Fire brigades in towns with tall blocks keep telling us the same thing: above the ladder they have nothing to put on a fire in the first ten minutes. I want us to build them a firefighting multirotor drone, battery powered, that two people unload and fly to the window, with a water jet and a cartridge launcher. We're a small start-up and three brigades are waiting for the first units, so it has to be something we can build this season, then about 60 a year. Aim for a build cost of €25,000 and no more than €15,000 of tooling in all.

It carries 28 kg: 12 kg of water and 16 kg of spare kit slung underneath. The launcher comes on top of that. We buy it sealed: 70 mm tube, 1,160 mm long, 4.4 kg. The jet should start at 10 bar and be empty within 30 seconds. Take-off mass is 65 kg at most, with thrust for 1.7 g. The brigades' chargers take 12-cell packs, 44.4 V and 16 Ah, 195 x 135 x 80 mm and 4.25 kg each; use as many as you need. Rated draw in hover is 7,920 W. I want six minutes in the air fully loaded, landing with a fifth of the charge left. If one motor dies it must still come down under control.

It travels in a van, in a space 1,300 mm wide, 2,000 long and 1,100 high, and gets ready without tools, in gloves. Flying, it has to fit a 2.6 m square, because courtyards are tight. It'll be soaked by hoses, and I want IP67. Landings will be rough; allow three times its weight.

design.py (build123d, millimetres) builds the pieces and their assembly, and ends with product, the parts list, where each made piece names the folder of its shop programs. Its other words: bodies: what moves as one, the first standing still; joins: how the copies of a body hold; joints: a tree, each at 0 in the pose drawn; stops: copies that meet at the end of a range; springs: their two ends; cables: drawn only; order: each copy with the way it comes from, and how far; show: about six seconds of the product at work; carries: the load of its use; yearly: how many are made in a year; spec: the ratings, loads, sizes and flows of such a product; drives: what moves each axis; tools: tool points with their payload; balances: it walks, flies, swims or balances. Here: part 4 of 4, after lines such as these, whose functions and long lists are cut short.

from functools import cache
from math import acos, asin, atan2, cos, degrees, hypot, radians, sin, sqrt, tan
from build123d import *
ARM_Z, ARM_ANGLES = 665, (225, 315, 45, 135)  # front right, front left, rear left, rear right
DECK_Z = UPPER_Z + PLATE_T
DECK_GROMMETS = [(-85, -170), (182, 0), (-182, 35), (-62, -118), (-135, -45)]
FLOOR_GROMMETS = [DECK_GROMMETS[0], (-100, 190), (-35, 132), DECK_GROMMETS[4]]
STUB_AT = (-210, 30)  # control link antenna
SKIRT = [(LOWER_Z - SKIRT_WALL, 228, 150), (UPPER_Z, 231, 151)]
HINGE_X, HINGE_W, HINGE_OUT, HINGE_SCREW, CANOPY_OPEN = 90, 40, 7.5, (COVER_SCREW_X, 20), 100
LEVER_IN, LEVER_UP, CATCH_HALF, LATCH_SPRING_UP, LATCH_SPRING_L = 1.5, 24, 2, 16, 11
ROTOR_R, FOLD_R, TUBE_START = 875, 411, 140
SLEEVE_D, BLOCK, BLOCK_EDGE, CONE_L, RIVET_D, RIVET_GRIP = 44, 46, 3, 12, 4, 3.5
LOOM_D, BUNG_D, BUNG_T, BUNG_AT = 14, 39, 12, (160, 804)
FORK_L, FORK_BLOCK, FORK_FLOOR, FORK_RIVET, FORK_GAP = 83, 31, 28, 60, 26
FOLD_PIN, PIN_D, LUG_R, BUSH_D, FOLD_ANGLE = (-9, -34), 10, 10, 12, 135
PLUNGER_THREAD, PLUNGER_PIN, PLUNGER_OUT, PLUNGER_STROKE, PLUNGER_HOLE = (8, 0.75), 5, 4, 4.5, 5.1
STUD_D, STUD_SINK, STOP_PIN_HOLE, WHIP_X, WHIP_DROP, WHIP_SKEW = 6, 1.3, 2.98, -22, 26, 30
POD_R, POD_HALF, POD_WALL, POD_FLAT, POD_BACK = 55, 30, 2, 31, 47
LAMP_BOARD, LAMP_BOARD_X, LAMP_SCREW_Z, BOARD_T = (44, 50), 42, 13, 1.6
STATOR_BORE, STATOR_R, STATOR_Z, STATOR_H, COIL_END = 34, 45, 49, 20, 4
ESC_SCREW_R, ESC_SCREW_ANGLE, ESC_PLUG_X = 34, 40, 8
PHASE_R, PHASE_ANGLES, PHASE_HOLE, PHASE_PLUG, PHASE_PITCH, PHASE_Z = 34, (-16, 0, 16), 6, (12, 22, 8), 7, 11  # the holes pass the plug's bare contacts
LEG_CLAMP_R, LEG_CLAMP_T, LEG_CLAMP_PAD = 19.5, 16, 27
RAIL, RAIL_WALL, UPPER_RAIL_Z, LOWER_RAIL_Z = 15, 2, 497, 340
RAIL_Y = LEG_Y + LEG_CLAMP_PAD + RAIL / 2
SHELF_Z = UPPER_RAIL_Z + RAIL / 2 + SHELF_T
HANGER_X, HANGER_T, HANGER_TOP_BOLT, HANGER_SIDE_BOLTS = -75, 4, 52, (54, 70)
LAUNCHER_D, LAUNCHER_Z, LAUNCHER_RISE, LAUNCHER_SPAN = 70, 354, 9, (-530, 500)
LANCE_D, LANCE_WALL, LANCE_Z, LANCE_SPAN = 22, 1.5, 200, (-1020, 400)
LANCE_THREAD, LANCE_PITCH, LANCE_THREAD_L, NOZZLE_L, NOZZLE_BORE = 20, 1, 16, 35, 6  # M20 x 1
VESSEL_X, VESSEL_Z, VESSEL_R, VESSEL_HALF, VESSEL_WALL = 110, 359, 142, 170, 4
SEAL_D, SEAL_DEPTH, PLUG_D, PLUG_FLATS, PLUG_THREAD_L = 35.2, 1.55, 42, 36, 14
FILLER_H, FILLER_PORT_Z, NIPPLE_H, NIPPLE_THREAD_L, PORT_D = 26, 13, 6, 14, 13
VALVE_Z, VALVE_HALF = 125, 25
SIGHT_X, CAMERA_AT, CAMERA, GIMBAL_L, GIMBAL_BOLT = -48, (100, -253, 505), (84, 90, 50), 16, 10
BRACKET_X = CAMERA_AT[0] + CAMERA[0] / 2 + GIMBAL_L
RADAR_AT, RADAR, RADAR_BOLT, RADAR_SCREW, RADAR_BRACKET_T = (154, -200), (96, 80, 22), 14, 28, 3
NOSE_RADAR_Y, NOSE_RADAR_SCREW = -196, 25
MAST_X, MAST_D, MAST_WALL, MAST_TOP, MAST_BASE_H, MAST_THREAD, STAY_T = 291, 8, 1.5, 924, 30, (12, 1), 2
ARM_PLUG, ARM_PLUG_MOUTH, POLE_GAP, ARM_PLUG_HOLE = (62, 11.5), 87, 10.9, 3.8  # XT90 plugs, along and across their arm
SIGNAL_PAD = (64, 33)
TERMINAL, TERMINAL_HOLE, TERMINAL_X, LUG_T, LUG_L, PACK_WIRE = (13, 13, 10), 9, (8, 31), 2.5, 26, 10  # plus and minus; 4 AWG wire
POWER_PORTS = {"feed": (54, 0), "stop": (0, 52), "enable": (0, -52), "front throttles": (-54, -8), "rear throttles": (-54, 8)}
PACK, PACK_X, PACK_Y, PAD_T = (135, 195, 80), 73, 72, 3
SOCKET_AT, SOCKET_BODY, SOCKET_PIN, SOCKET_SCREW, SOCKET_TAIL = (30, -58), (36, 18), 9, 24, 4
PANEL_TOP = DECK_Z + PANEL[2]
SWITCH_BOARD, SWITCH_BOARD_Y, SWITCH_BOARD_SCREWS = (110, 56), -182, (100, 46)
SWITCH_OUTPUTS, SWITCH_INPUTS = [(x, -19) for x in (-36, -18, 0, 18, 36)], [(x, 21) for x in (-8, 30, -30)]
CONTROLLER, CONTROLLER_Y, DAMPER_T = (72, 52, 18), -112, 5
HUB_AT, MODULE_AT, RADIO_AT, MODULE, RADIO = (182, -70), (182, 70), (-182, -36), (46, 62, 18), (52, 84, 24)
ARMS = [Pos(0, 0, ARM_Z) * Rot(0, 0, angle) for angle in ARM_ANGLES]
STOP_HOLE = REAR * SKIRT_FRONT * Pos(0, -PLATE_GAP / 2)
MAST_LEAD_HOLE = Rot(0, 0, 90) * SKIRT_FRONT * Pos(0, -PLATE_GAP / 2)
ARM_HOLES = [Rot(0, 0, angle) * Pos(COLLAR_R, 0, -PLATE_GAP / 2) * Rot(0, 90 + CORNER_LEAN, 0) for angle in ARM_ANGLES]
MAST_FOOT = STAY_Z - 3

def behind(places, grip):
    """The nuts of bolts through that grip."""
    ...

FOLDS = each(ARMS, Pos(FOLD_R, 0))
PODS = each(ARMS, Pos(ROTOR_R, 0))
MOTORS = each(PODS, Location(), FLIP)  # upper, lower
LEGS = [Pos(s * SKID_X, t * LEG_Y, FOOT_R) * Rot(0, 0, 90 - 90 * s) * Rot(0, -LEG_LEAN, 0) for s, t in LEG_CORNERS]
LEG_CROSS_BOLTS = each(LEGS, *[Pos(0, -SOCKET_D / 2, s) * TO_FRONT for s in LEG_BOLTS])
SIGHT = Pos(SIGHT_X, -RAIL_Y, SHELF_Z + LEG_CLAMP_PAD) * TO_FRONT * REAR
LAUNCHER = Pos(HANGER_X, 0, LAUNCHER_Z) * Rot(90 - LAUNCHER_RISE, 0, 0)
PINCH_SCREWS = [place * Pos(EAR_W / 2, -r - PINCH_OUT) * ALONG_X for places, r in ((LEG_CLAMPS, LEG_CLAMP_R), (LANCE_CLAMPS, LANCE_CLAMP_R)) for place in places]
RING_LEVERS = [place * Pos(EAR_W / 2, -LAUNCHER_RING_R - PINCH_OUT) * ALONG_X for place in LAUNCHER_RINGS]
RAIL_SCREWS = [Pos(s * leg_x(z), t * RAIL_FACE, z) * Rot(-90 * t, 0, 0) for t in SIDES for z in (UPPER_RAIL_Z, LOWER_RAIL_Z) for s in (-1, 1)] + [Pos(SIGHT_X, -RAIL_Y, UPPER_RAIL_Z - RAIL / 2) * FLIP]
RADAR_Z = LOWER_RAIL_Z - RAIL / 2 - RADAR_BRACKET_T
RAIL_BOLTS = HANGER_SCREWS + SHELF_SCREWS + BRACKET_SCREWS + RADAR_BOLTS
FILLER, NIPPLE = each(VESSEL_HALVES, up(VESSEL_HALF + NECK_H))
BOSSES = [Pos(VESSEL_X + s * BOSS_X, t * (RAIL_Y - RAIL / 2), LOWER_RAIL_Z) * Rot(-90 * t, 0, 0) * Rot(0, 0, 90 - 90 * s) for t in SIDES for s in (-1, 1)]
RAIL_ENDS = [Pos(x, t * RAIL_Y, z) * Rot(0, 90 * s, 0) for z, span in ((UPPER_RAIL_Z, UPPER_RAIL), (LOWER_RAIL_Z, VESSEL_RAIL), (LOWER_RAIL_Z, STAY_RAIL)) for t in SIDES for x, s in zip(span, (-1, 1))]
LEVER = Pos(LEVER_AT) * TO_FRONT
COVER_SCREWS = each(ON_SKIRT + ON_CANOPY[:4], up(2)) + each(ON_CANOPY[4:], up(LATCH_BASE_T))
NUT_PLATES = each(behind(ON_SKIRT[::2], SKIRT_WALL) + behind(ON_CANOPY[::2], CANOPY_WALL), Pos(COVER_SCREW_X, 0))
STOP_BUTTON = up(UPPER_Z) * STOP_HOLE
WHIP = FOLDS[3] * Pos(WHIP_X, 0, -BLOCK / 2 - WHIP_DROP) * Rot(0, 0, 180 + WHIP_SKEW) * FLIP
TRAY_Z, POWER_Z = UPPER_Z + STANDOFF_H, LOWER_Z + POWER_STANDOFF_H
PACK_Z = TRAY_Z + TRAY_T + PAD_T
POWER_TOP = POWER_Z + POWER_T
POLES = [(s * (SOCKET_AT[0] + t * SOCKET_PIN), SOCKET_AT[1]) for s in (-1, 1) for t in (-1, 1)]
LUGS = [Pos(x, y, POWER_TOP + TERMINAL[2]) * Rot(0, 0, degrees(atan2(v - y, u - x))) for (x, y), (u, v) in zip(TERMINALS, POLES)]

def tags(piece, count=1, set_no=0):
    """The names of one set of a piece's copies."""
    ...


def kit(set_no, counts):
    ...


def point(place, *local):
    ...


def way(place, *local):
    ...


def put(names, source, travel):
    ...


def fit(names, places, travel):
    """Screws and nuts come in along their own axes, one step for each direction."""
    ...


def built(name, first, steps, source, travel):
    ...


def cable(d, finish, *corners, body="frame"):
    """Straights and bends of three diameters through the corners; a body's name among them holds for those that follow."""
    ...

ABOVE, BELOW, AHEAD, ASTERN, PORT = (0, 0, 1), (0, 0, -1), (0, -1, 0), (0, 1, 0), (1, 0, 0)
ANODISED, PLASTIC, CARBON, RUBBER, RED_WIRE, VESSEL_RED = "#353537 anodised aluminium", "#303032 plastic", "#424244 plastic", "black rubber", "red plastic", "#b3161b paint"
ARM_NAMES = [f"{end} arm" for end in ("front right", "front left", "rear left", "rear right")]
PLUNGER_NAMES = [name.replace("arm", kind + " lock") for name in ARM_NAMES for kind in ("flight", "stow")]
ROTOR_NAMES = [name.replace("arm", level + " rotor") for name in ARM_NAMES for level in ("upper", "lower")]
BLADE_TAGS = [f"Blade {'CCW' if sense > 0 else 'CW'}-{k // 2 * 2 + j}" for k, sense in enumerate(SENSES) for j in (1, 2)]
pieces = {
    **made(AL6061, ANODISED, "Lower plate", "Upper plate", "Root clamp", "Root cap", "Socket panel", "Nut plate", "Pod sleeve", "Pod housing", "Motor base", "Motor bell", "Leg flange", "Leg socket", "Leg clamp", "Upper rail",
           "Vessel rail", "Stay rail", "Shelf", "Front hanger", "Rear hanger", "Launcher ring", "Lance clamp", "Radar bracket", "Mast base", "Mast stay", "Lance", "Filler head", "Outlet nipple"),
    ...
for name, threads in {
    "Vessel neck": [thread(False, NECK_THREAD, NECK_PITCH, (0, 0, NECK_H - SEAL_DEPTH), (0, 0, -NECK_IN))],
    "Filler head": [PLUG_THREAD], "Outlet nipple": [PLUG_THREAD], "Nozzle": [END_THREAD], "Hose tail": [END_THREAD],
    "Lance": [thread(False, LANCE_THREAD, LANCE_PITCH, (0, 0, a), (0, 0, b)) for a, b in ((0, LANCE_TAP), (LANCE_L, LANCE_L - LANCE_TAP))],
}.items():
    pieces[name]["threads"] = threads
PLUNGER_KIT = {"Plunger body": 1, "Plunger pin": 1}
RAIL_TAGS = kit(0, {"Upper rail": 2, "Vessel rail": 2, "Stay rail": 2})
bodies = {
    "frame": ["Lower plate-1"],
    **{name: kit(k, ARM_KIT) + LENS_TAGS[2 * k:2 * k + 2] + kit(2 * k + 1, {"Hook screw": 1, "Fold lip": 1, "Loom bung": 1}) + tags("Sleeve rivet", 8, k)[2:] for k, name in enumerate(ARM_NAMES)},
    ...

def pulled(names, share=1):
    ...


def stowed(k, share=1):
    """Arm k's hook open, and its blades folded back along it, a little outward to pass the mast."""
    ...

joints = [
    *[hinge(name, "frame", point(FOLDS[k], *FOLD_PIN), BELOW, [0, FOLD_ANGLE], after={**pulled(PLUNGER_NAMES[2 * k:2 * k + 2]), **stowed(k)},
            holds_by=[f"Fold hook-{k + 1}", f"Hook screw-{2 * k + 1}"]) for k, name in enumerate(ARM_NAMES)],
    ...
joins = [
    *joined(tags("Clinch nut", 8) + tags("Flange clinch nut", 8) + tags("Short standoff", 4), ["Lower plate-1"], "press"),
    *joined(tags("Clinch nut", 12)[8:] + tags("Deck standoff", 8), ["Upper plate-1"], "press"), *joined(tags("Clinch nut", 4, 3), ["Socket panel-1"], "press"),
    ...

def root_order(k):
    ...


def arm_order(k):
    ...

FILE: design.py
def motor_order(k):
    top, under = way(MOTORS[k]), way(MOTORS[k], 0, 0, -1)
    one = lambda piece, count=1: tags(piece, count, k)
    bearings = [list(pair) for pair in zip(one("Bearing outer ring", 2), one("Bearing inner ring", 2))]
    return [
        *built(f"motor {k + 1}", one("Motor base"), [put(one("Stator key"), way(MOTORS[k], -1, 0, 0), 10), put(one("Phase grommet", 3), top, 10), put(one("Stator"), top, 35),
                                                    put(bearings[0], under, 30), put(one("Bearing spacer"), top, 30), put(bearings[1], top, 15),
                                                    put(one("Motor shaft"), under, 65), put(one("Speed controller"), under, 15), put(one("Controller screw", 2), under, 15),
                                                    put(one("Phase plug"), way(MOTORS[k], 1, 0, 0), 10)], top, 45),
        put(one("Motor screw", 4) + one("Bell shim"), top, 60),
        *built(f"bell {k + 1}", one("Motor bell"), [put(one("Magnet ring"), under, 10)], top, 55),
        put(one("Shaft cap"), top, 10), put(one("Shaft screw"), top, 15),
    ]


def propeller_order(k):
    top = way(MOTORS[k])
    one = lambda piece, count=1: tags(piece, count, k)
    steps = [put(one("Blade washer", 4)[::2], top, 15), put(BLADE_TAGS[2 * k:2 * k + 2], top, 20), put(one("Blade washer", 4)[1::2], top, 10),
             put(one("Blade wave washer", 2), top, 10), put(one("Hub cap"), top, 10), put(one("Blade bolt", 2), top, 30), put(one("Blade nut", 2), way(MOTORS[k], 0, 0, -1), 10)]
    return [*built(f"propeller {k + 1}", one("Hub"), steps, top, 15), put(one("Hub screw", 4), top, 30)]


def gear_order(side, legs):
    along = way(LEGS[legs[0]])
    ends = [put(tags(piece, 1, k), source, travel) for piece, travel in (("Tee", 260), ("Skid ring", 210), ("Foot", 70)) for k, source in zip(legs, (AHEAD, ASTERN))]
    clamps = [put([tags("Leg clamp", 2, k)[level] for k in legs], along, 320) for level in (1, 0)]
    return built(f"gear {side + 1}", tags("Skid", 1, side), [*ends, put([f"Leg-{k + 1}" for k in legs], along, 60), *clamps], [-v for v in along], 130)


order = [
    {"put": ["Lower plate-1"]}, put(tags("Clinch nut", 8) + tags("Flange clinch nut", 8), ABOVE, 10), put(tags("Short standoff", 4), BELOW, 10),
    put(["Skirt-1"], BELOW, 65), put(["Obstacle radar-1", "Vent membrane-1"], ABOVE, 60), put(["Mast stay-1"], BELOW, 10), put(tags("Skirt screw", 10) + ["Stub antenna-1"], BELOW, 15), put(["Antenna nut-1"], ABOVE, 60),
    *fit(tags("Arm collar", 4) + ["Stop button-1", "Grommet-10"], ARM_HOLES + [STOP_HOLE, MAST_LEAD_HOLE], 22), put(tags("Grommet", 9)[5:], BELOW, 10),
    put(["Stop button nut-1", *tags("Nut plate", 2)], way(NUT_PLATES[0]), 20),
    *[step for k in range(4) for step in built(f"leg mount {k + 1}", tags("Leg flange", 1, k), [put(tags("Leg socket", 1, k), BELOW, 10)], BELOW, 15)],
    put(tags("Flange screw", 8), BELOW, 14),
    *[put(tags(piece, 1, k), source, travel) for k in range(8) for piece, source, travel in (("Frame post", ABOVE, 60), ("Flange bolt", BELOW, 20))],
    *[step for k in range(4) for step in root_order(k)],
    put(["Insulator-1"], ABOVE, 60),
    *built("deck", ["Upper plate-1"], [put(tags("Clinch nut", 12)[8:] + tags("Deck standoff", 8) + ["Skirt gasket-1"], BELOW, 15), put(tags("Grommet", 5) + ["Canopy gasket-1"], ABOVE, 10)], ABOVE, 20),
    put(tags("Deck screw", 24), ABOVE, 15),
    *[step for k in range(4) for step in arm_order(k)],

    *built("board", ["Power board-1"], [put(tags("Power terminal", 4), ABOVE, 10)], ABOVE, 70), put(tags("Standoff screw", 4), ABOVE, 70),
    *built("panel", ["Socket panel-1"], [put(tags("Clinch nut", 4, 3), BELOW, 10), put(tags("Battery socket", 2), ABOVE, 15), put(tags("Socket screw", 4), ABOVE, 20)], ABOVE, 20),
    put(tags("Socket screw", 4, 1), ABOVE, 20), put(tags("Ring lug", 4), ABOVE, 50), put(tags("Terminal screw", 4), ABOVE, 50),  # the lugs' leads are soldered to the sockets on the bench
    *[step for k in range(8) for step in motor_order(k)],
    *gear_order(0, (0, 3)), *gear_order(1, (1, 2)), *fit(tags("Leg bolt", 8), LEG_CROSS_BOLTS, 50), *fit(tags("Leg nut", 8), behind(LEG_CROSS_BOLTS, 0), 10),
    *fit(tags("Pinch screw", 8), PINCH_SCREWS, 20),
    *built("vessel", ["Vessel half-2"], [put(["Vessel neck-2"], BELOW, 15), put(["Backing ring-1"], ABOVE, 15), put(["Vessel half-1"], ABOVE, 15), put(["Vessel neck-1"], ABOVE, 15), *fit(tags("Vessel boss", 4), BOSSES, 30),
                                         *fit(tags("Neck seal", 2), [FILLER, NIPPLE], 10), *fit(["Filler head-1", "Outlet nipple-1"], [FILLER, NIPPLE], 20),
                                         put(["Gauge-1"], ASTERN, 15), put(["Fill coupling-1"], AHEAD, 15), put(["Valve case-1", "Valve ball-1"], BELOW, 20)], BELOW, 400),
    *[step for k, (tag, source) in enumerate(zip(RAIL_TAGS, (AHEAD, ASTERN) * 3)) for step in built(tag.lower(), [tag], fit(tags("Rail plug", 2, k), RAIL_ENDS, 10), source, 20)],
    *fit(tags("Rail spacer", 8), RAIL_SCREWS, 20), *fit(tags("Vessel spacer", 4), BOSSES, 20),
    *fit(tags("Rail screw washer", 8), RAIL_SCREWS, 10), *fit(tags("Vessel washer", 4), BOSSES, 10),
    *fit(tags("Rail screw", 8), RAIL_SCREWS, 30), *fit(tags("Vessel screw", 4), BOSSES, 30),
    *[step for k, (piece, out, back) in enumerate((("Front hanger", AHEAD, ASTERN), ("Rear hanger", ASTERN, AHEAD)))
      for step in built(piece.lower(), tags(piece), [put(kit(k, {"Launcher ring": 1, "Lance clamp": 1}), out, 10), put(tags("Ring screw", 4, k), back, 15)], out, 20)],
    put(tags("Shelf", 2), ABOVE, 10), put(["Camera bracket-1", "Leg clamp-9"], ABOVE, 10), put(["Rail spacer-9"], BELOW, 20), put(["Rail screw washer-9"], BELOW, 10), put(["Rail screw-9"], BELOW, 28),
    *built("radar", ["Radar bracket-1"], [put(["Height radar-1"], BELOW, 10), put(tags("Sensor screw", 2, 1), ABOVE, 12)], BELOW, 10),
    *[put(tags(piece, 1, k), way(place, 0, 0, side), travel) for k, place in enumerate(RAIL_BOLTS) for piece, side, travel in (("Rail bolt", 1, 33), ("Rail nut washer", -1, 14), ("Rail nut", -1, 14))],
    put(["Sight-1", "Sight lens-1"], AHEAD, 100), put(["Gimbal motor-1", "Camera-1"], AHEAD, 80), put(tags("Sensor screw", 2), PORT, 12),
    put(["Launcher-1", "Launcher cap-1"], way(LAUNCHER, 0, 0, -1), 760), put(["Lance-1"], AHEAD, 600), *fit(tags("Pinch screw", 11)[8:], PINCH_SCREWS[8:], 20), *fit(tags("Ring lever", 2), RING_LEVERS, 20),
    put(["Nozzle-1"], AHEAD, 20), put(["Hose tail-1"], ASTERN, 20), *built("hose", ["Hose-1"], [put(tags("Hose ferrule", 2), AHEAD, 30)], ASTERN, 30),
    put(["Mast base-1"], ABOVE, 15), put(["Mast nut-1"], BELOW, 15),
    *built("whip", ["Whip base-1"], [put(["Antenna nut-2"], ABOVE, 15)], BELOW, 15), put(["Whip antenna-1"], way(WHIP, 1, 0, 0), 15),
    put(["Mast-1"], ABOVE, 100), put(["Satellite antenna-1"], ABOVE, 30),
    *built("tray", ["Battery tray-1"], [put(["Battery rib-1"], ABOVE, 20), put(tags("Rib screw", 2), BELOW, 15)], ABOVE, 30),
    put(["Switch board-1", "Damping pad-1", "Bus hub-1", "Power module-1", "Radio-1"], ABOVE, 30),
    put(tags("Standoff screw", 12)[4:] + ["Flight controller-1"], ABOVE, 30),
    put(["Battery pad-1"], ABOVE, 25), put(tags("Battery", 2), ABOVE, 25), {"put": tags("Battery strap", 2), "in_place": "wound"}, put(tags("Battery plug", 2), ABOVE, 20),
    *built("lid", ["Canopy-1"], fit(tags("Nut plate", 5)[2:], NUT_PLATES[2:], 10), ABOVE, 120),
    *[put(kit(k, {"Hinge fixed leaf": 1, "Hinge moving leaf": 1}), ASTERN, 15) for k in range(2)],
    *built("latch", ["Latch base-1"], [put(["Latch spring-1"], AHEAD, 15), put(["Latch lever-1"], AHEAD, 15), put(["Latch pin-1"], PORT, 40)], AHEAD, 10),
    *fit(tags("Cover screw", 10), COVER_SCREWS, 12),
    *[step for k in range(8) for step in propeller_order(k)],
]

SWITCH_TOP, PORT_Z = TRAY_Z + BOARD_T, DECK_Z + 12


SLACK_START, SLACK_R, SLACK_PITCH, SLACK_QUARTERS = 540, 11, 62, 14
GUARD_SPAN = (FOLD_R - FORK_L, FOLD_R + FORK_L)  # the loom's braided sleeve


def slack(arm, body):
    """A loose coil of the loom in the outer tube, which pays out up to 110 mm as the arm folds and springs back as it opens."""
    turns = [arm * Pos(SLACK_START + k * SLACK_PITCH / 4, 0) * Rot(90 * (k + 1), 0, 0) for k in range(SLACK_QUARTERS + 1)]
    heading = Vector(SLACK_PITCH, 0, radians(360) * SLACK_R).normalized()
    return [[body, point(turn, 0, SLACK_R, 0), way(turn, *heading)] for turn in turns]


def motor_cables(k):
    """Supply pair and signal lead from the power board, bundled through tubes and fold to a controller, and its three phases."""
    arm, body, level = ARMS[k // 2], ARM_NAMES[k // 2], -1 if k % 2 else 1
    along, board, plug = way(arm, 1, 0, 0), POWER_TOP - ARM_Z, level * ARM_PLUG[1]
    leads = []
    for d, finish, side in ((4.5, RED_WIRE, -1), (4.5, RUBBER, 1), (3, "white plastic", 0)):
        if side:
            start, lie, socket = [(r, plug + side * POLE_GAP / 2, board + 5) for r in (ARM_PLUG_MOUTH, ARM_PLUG_MOUTH + 20)], (2.3 * side, 2.3 * level), (5 * side, 6 * level)
        else:
            start, lie, socket = [(SIGNAL_PAD[0], SIGNAL_PAD[1] * level, z) for z in (board, 3)], (5.3 * level, 0), (10 * level, 5 * level)
        lead = cable(d, finish, *[point(arm, *spot) for spot in start], *[point(arm, r, *lie) for r in (TUBE_START, GUARD_SPAN[0])], body, point(arm, GUARD_SPAN[1], *lie))
        lead["through"] += slack(arm * Pos(0, *lie), body) + [[body, point(arm, r, *at), along] for r, at in ((BUNG_AT[1] - 2, lie), (ROTOR_R - POD_R, lie), (ROTOR_R - ESC_PLUG_X, socket))]
        leads.append(lead)
    for n, angle in enumerate(PHASE_ANGLES, -1):
        x, y, _ = Vector(PHASE_R, 0).rotate(Axis.Z, angle)
        leads.append(cable(3.5, RUBBER, *[point(MOTORS[k], *spot) for spot in ((x, y, STATOR_Z - COIL_END), (x, y, PHASE_Z), (ESC_PLUG_X + PHASE_PLUG[0], n * PHASE_PITCH, PHASE_Z))], body=body))
    return leads


def battery_cables():
    """From each pack to its plug, and from each socket to its lugs."""
    leads, high = [], PACK_Z + 62
    for (x, y), lug, finish in zip(POLES, LUGS, (RED_WIRE, RUBBER) * 2):
        barrel = point(lug, LUG_L, 0, PACK_WIRE / 2)
        leads += [cable(PACK_WIRE, finish, (x, PACK_Y - PACK[1] / 2, high), (x, y, high), (x, y, PANEL_TOP + 38)), cable(PACK_WIRE, finish, (x, y, PANEL_TOP - SOCKET_TAIL), (x, y, barrel[2]), barrel)]
    return leads


def payload_cable(k, *rest):
    """From the switch board's kth output down through the front grommet of the deck."""
    x, y = SWITCH_OUTPUTS[k][0], SWITCH_BOARD_Y + SWITCH_OUTPUTS[k][1]
    hole, high = tuple(Vector(DECK_GROMMETS[0]) + Vector(3.2, 0).rotate(Axis.Z, 72 * k))[:2], SWITCH_TOP + 22 + 4 * k
    return cable(3, RUBBER, (x, y, SWITCH_TOP), (x, y, high), (*hole, high), (*hole, rest[0][2]), *rest)


HUB_END, MODULE_END, RADIO_END = HUB_AT[1] + MODULE[1] / 2, MODULE_AT[1] - MODULE[1] / 2, RADIO_AT[1] + RADIO[1] / 2
BUS_Y = CONTROLLER_Y + 18
HUB_SIDE, RADIO_SIDE, THROTTLE_HOLE, VIDEO_HOLE = HUB_AT[0] - MODULE[0] / 2, RADIO_AT[0] + RADIO[0] / 2, *DECK_GROMMETS[3:]
cables = [
    *battery_cables(),
    *[lead for k in range(8) for lead in motor_cables(k)],
    *[cable(LOOM_D + 1, "black fabric", point(arm, GUARD_SPAN[0], 0), body, point(arm, GUARD_SPAN[1], 0)) for arm, body in zip(ARMS, ARM_NAMES)],
    *[cable(1.3, finish, point(pod, ESC_PLUG_X, y, 3), point(pod, LAMP_BOARD_X, y, 3), body=body) for pod, body in zip(PODS, ARM_NAMES) for y, finish in ((1, RED_WIRE), (-1, RUBBER))],
    cable(4, RED_WIRE, (*POWER_PORTS["feed"], POWER_TOP), (*POWER_PORTS["feed"], 670), (180, 3, 670), (180, 3, PORT_Z + 3), (180, MODULE_END, PORT_Z + 3)),
    *[cable(4, "white plastic", *[(*POWER_PORTS[port], z) for z in (POWER_TOP, 678)], *[(THROTTLE_HOLE[0] + shift, THROTTLE_HOLE[1] + shift, z) for z in (678, PORT_Z)], (-CONTROLLER[0] / 2, THROTTLE_HOLE[1] + 2 * shift, PORT_Z))
      for port, shift in (("front throttles", 1.5), ("rear throttles", -1.5))],
    cable(3, RED_WIRE, *[(*POWER_PORTS["enable"], z) for z in (POWER_TOP, 672)], *[(THROTTLE_HOLE[0] + 2.5, THROTTLE_HOLE[1] - 2.5, z) for z in (672, 732)],
          *[(SWITCH_INPUTS[2][0], SWITCH_BOARD_Y + SWITCH_INPUTS[2][1], z) for z in (732, SWITCH_TOP)]),
    cable(3, RUBBER, (MAST_X, 0, MAST_TOP), (MAST_X, 0, MAST_FOOT - 15), (MAST_X - 36, 0, MAST_FOOT - 15), (MAST_X - 36, 0, ARM_Z), (185, 0, ARM_Z), (185, 0, PORT_Z), (185, HUB_END, PORT_Z)),
    cable(3, RUBBER, (20, NOSE_RADAR_Y + 10, 680), (20, -130, 680), (130, -20, 680), (180, -3, 680), (180, -3, PORT_Z), (180, HUB_END, PORT_Z)),
    cable(3, RED_WIRE, point(STOP_BUTTON, 0, 0, -19), (*POWER_PORTS["stop"], 668), (*POWER_PORTS["stop"], POWER_TOP)),
    cable(4, RED_WIRE, (197, MODULE_END, PORT_Z), (197, HUB_END, PORT_Z)),
    cable(4, "white plastic", (HUB_AT[0] - MODULE[0] / 2, BUS_Y, PORT_Z), (CONTROLLER[0] / 2, BUS_Y, PORT_Z)),
    cable(4, "white plastic", (-CONTROLLER[0] / 2, BUS_Y - 6, PORT_Z), (RADIO_AT[0], BUS_Y - 6, PORT_Z), (RADIO_AT[0], RADIO_END - RADIO[1], PORT_Z)),
    cable(3, "white plastic", (SWITCH_INPUTS[0][0], CONTROLLER_Y - 18, DECK_Z + DAMPER_T + CONTROLLER[2]), (SWITCH_INPUTS[0][0], CONTROLLER_Y - 18, 732),
          *[(SWITCH_INPUTS[0][0], SWITCH_BOARD_Y + SWITCH_INPUTS[0][1], z) for z in (732, SWITCH_TOP)]),
    cable(4, RED_WIRE, (165, MODULE_AT[1], DECK_Z + MODULE[2]), (165, MODULE_AT[1], 732), (165, -125, 732), *[(SWITCH_INPUTS[1][0], SWITCH_BOARD_Y + SWITCH_INPUTS[1][1], z) for z in (732, SWITCH_TOP)]),
    cable(2, RUBBER, (-184, RADIO_END, PORT_Z), (-184, 35, PORT_Z), (-184, 35, 670), (*STUB_AT, 670), (*STUB_AT, SKIRT[0][0] + 10)),
    cable(2, RUBBER, (-180, RADIO_END, PORT_Z), (-180, 35, PORT_Z), (-180, 35, 678), (-70, 35, 678), point(ARMS[3], 105, 0, 13), point(ARMS[3], TUBE_START, 0, 5.3), point(ARMS[3], 200, 0, 5.3), point(ARMS[3], 300, 11, 4),
          point(FOLDS[3], WHIP_X - 20, 8, -10), point(FOLDS[3], WHIP_X, 0, 9 - BLOCK / 2)),
    *[cable(3, "blue plastic", (RADIO_SIDE, y, PORT_Z), (VIDEO_HOLE[0], y, PORT_Z), (VIDEO_HOLE[0], y, 615), *rest) for y, rest in (
        (VIDEO_HOLE[1] + 2, [(SIGHT_X + 6, -38, 570), (SIGHT_X + 6, -38, SHELF_Z + LEG_CLAMP_PAD), point(SIGHT, -6, 0, -78)]),
        (VIDEO_HOLE[1] - 2, [(-80, -165, 615), (BRACKET_X - 5, -165, 615), (BRACKET_X - 5, -165, 542), (BRACKET_X - 5, -197, 510), (BRACKET_X - 5, CAMERA_AT[1] + 17, CAMERA_AT[2])]))],
    payload_cable(0, (-85, -45, 590), (SIGHT_X, -45, 565), (SIGHT_X, -45, SHELF_Z + LEG_CLAMP_PAD), point(SIGHT, 0, 0, -78)),
    payload_cable(1, (BRACKET_X - 5, -170, 622), (BRACKET_X - 5, -170, 545), (BRACKET_X - 5, -200, 515), (BRACKET_X - 5, CAMERA_AT[1] + 16, CAMERA_AT[2] + 5)),
    payload_cable(2, (-100, -135, 600), (-100, -135, 470), (-10, -135, 440), (-10, -135, 383), (20, -RAIL_Y, 368), (RADAR_AT[0], -RAIL_Y, 368), (RADAR_AT[0], -176, 368), (RADAR_AT[0], -176, RADAR_Z)),
    payload_cable(3, (-52, -130, 680), (-52, 140, 680), (*FLOOR_GROMMETS[1], 680), (*FLOOR_GROMMETS[1], 445), (HANGER_X, 262, 410), point(LAUNCHER, 0, LAUNCHER_D / 2, -260)),  # clear of the rear ring's lever
    payload_cable(4, (-46, -130, 676), (-46, 90, 676), (*FLOOR_GROMMETS[2], 676), (*FLOOR_GROMMETS[2], 170), (30, 70, VALVE_Z), (30, VALVE_HALF, VALVE_Z)),
]

product = {
    "name": "Coaxial eight-rotor firefighting drone",
    "yearly": 60,
    "pieces": pieces,
    "bodies": bodies,
    "joins": joins,
    "joints": joints,
    "stops": [*[{"joint": name, "at": at, "between": kit(k, {"Fold tongue": 1, "Fold fork": 1})} for k, name in enumerate(ARM_NAMES) for at in (0, FOLD_ANGLE)],
              {"joint": "canopy", "at": CANOPY_OPEN, "between": ["Hinge moving leaf-1", "Hinge fixed leaf-1"]},
              *[{"joint": name, "at": at, "between": kit(k, PLUNGER_KIT)} for k, name in enumerate(PLUNGER_NAMES) for at in (0, PLUNGER_STROKE)],
              {"joint": "canopy latch", "at": 0, "between": ["Latch lever-1", "Latch base-1"]}],
    "springs": [{"copy": "Latch spring-1", "from": ["canopy", point(LEVER, 0, LATCH_SPRING_UP, LEVER_IN - LATCH_SPRING_L)], "to": ["canopy latch", point(LEVER, 0, LATCH_SPRING_UP, LEVER_IN)]}],
    # The rotors are driven directly: 0.106 N m/A, and 3000 rpm at most. A propeller takes 4.5 N m at 1720 rpm to hover 65 kg, and 7.7 N m at 2250 rpm for 1.7 g.
    "drives": [*[{"joint": name, "by": kit(k, {"Stator": 1, "Magnet ring": 1}), "rated": 5, "peak": 8.5, "speed": 18000} for k, name in enumerate(ROTOR_NAMES)],
               {"joint": "camera tilt", "by": ["Gimbal motor-1", "Camera-1"], "rated": 0.08, "peak": 0.2, "speed": 60},
               {"joint": "valve", "by": ["Valve case-1", "Valve ball-1"], "rated": 2, "peak": 5, "speed": 60}],
    "tools": [{"on": "Vessel half-2", "at": [VESSEL_X, 0, VESSEL_Z], "payload_kg": 12}, {"on": "Leg clamp-2", "at": [HANGER_X, 0, LOWER_RAIL_Z], "payload_kg": 16}],
    "balances": True,
    "carries": [{"on": ["Vessel half-2"], "newtons": 118}, {"on": tags("Leg clamp", 8)[1::2], "newtons": 157}],
    # Rails:
    #   44.4 V; 178 A in hover, 400 A at 1.7 g, 520 A at the drives' peak on low packs: two 16 Ah 25C packs in parallel (800 A), each through a QS12 plug and 4 AWG leads
    #     to screw terminals on the power board. Pulling the plugs isolates everything.
    #   12 V, 5 A: power module, fed from the power board; to the switch board, and through the bus hub to radio and obstacle radar.
    #   5 V, 2 x 3 A: power module, through the bus hub to the flight controller and the satellite antenna.
    # Each rotor: an 80 A sensorless controller in its pod, on a 12 AWG silicone pair (22 A in hover, 65 A peak) with its own 80 A fuse and XT90 plug; three phase wires and a plug; no brake or encoder.
    #   Its signal lead carries a PWM throttle line of its own, from the flight controller by way of the power board, and the enable line.
    # Lamps: a pair of wires from the upper controller's 12 V output.
    # Valve motor and launcher: fused outputs of the switch board, whose arming relay grounds their supply until the flight controller arms it with the stop button released.
    #   A second relay shorts the launcher's leads until it is fired.
    #   Its lead parts by hand at a sealed two-pole plug, 20 mm thick, below the rear shelf; the launcher's half shorts itself when parted.
    # Camera with its gimbal motor and encoder, sight and height radar: 12 V and CAN from the switch board; camera and sight each have a video lead to the radio. The radio's fan is part of the radio.
    # Stop button: its two closed contacts feed 5 V to the enable line, so pressing or unplugging it cuts all eight drives and drops the arming relay.
    #   It is the ground crew's safety switch, worked with the rotors at rest; the pilot starts and stops them by radio.
    "cables": cables,
    "order": order,
    "show": [
        {"move": pulled(PLUNGER_NAMES), "seconds": 0.4},
        {"move": {name: value for k in range(4) for name, value in stowed(k).items()}, "seconds": 0.7},
        {"move": dict.fromkeys(ARM_NAMES, FOLD_ANGLE), "seconds": 1},
        *[{"move": pulled(PLUNGER_NAMES[1::2], share), "seconds": 0.2} for share in (0, 1)],
        {"move": dict.fromkeys(ARM_NAMES, 0), "seconds": 1},
        {"move": {name: value for k in range(4) for name, value in stowed(k, 0).items()}, "seconds": 0.7},
        {"move": pulled(PLUNGER_NAMES, 0), "seconds": 0.2},
        {"light": True, "seconds": 0.3},
        {"move": {**dict.fromkeys(ROTOR_NAMES, 1080), "camera tilt": 60}, "seconds": 1.5, "steady": True},
        {"move": {**dict.fromkeys(ROTOR_NAMES, 2520), "camera tilt": 0, "valve": 90}, "seconds": 1.5, "steady": True},
    ],
    "spec": {
        "grams": 36900,
        "size": [None, None, 920],
        "volts": 44.4, "watts": 7920,
        "ip": 67,
        "loads": [*[{"on": f"Pod housing-{k + 1}", "newtons": 270, "way": list(ABOVE), "at": point(pod)} for k, pod in enumerate(PODS)], {"in": "Vessel half-2", "bar": 10}],
        "flows": [{"of": "water", "bar": 10, "in": point(FILLER, 0, -PLUG_FLATS / 2 - 27, FILLER_PORT_Z), "out": [HANGER_X, LANCE_SPAN[0] - NOZZLE_L + 3, LANCE_Z],
                   "open": {"valve": 90}, "shut": {"valve": 0}, "bore": NOZZLE_BORE}],
    },
}
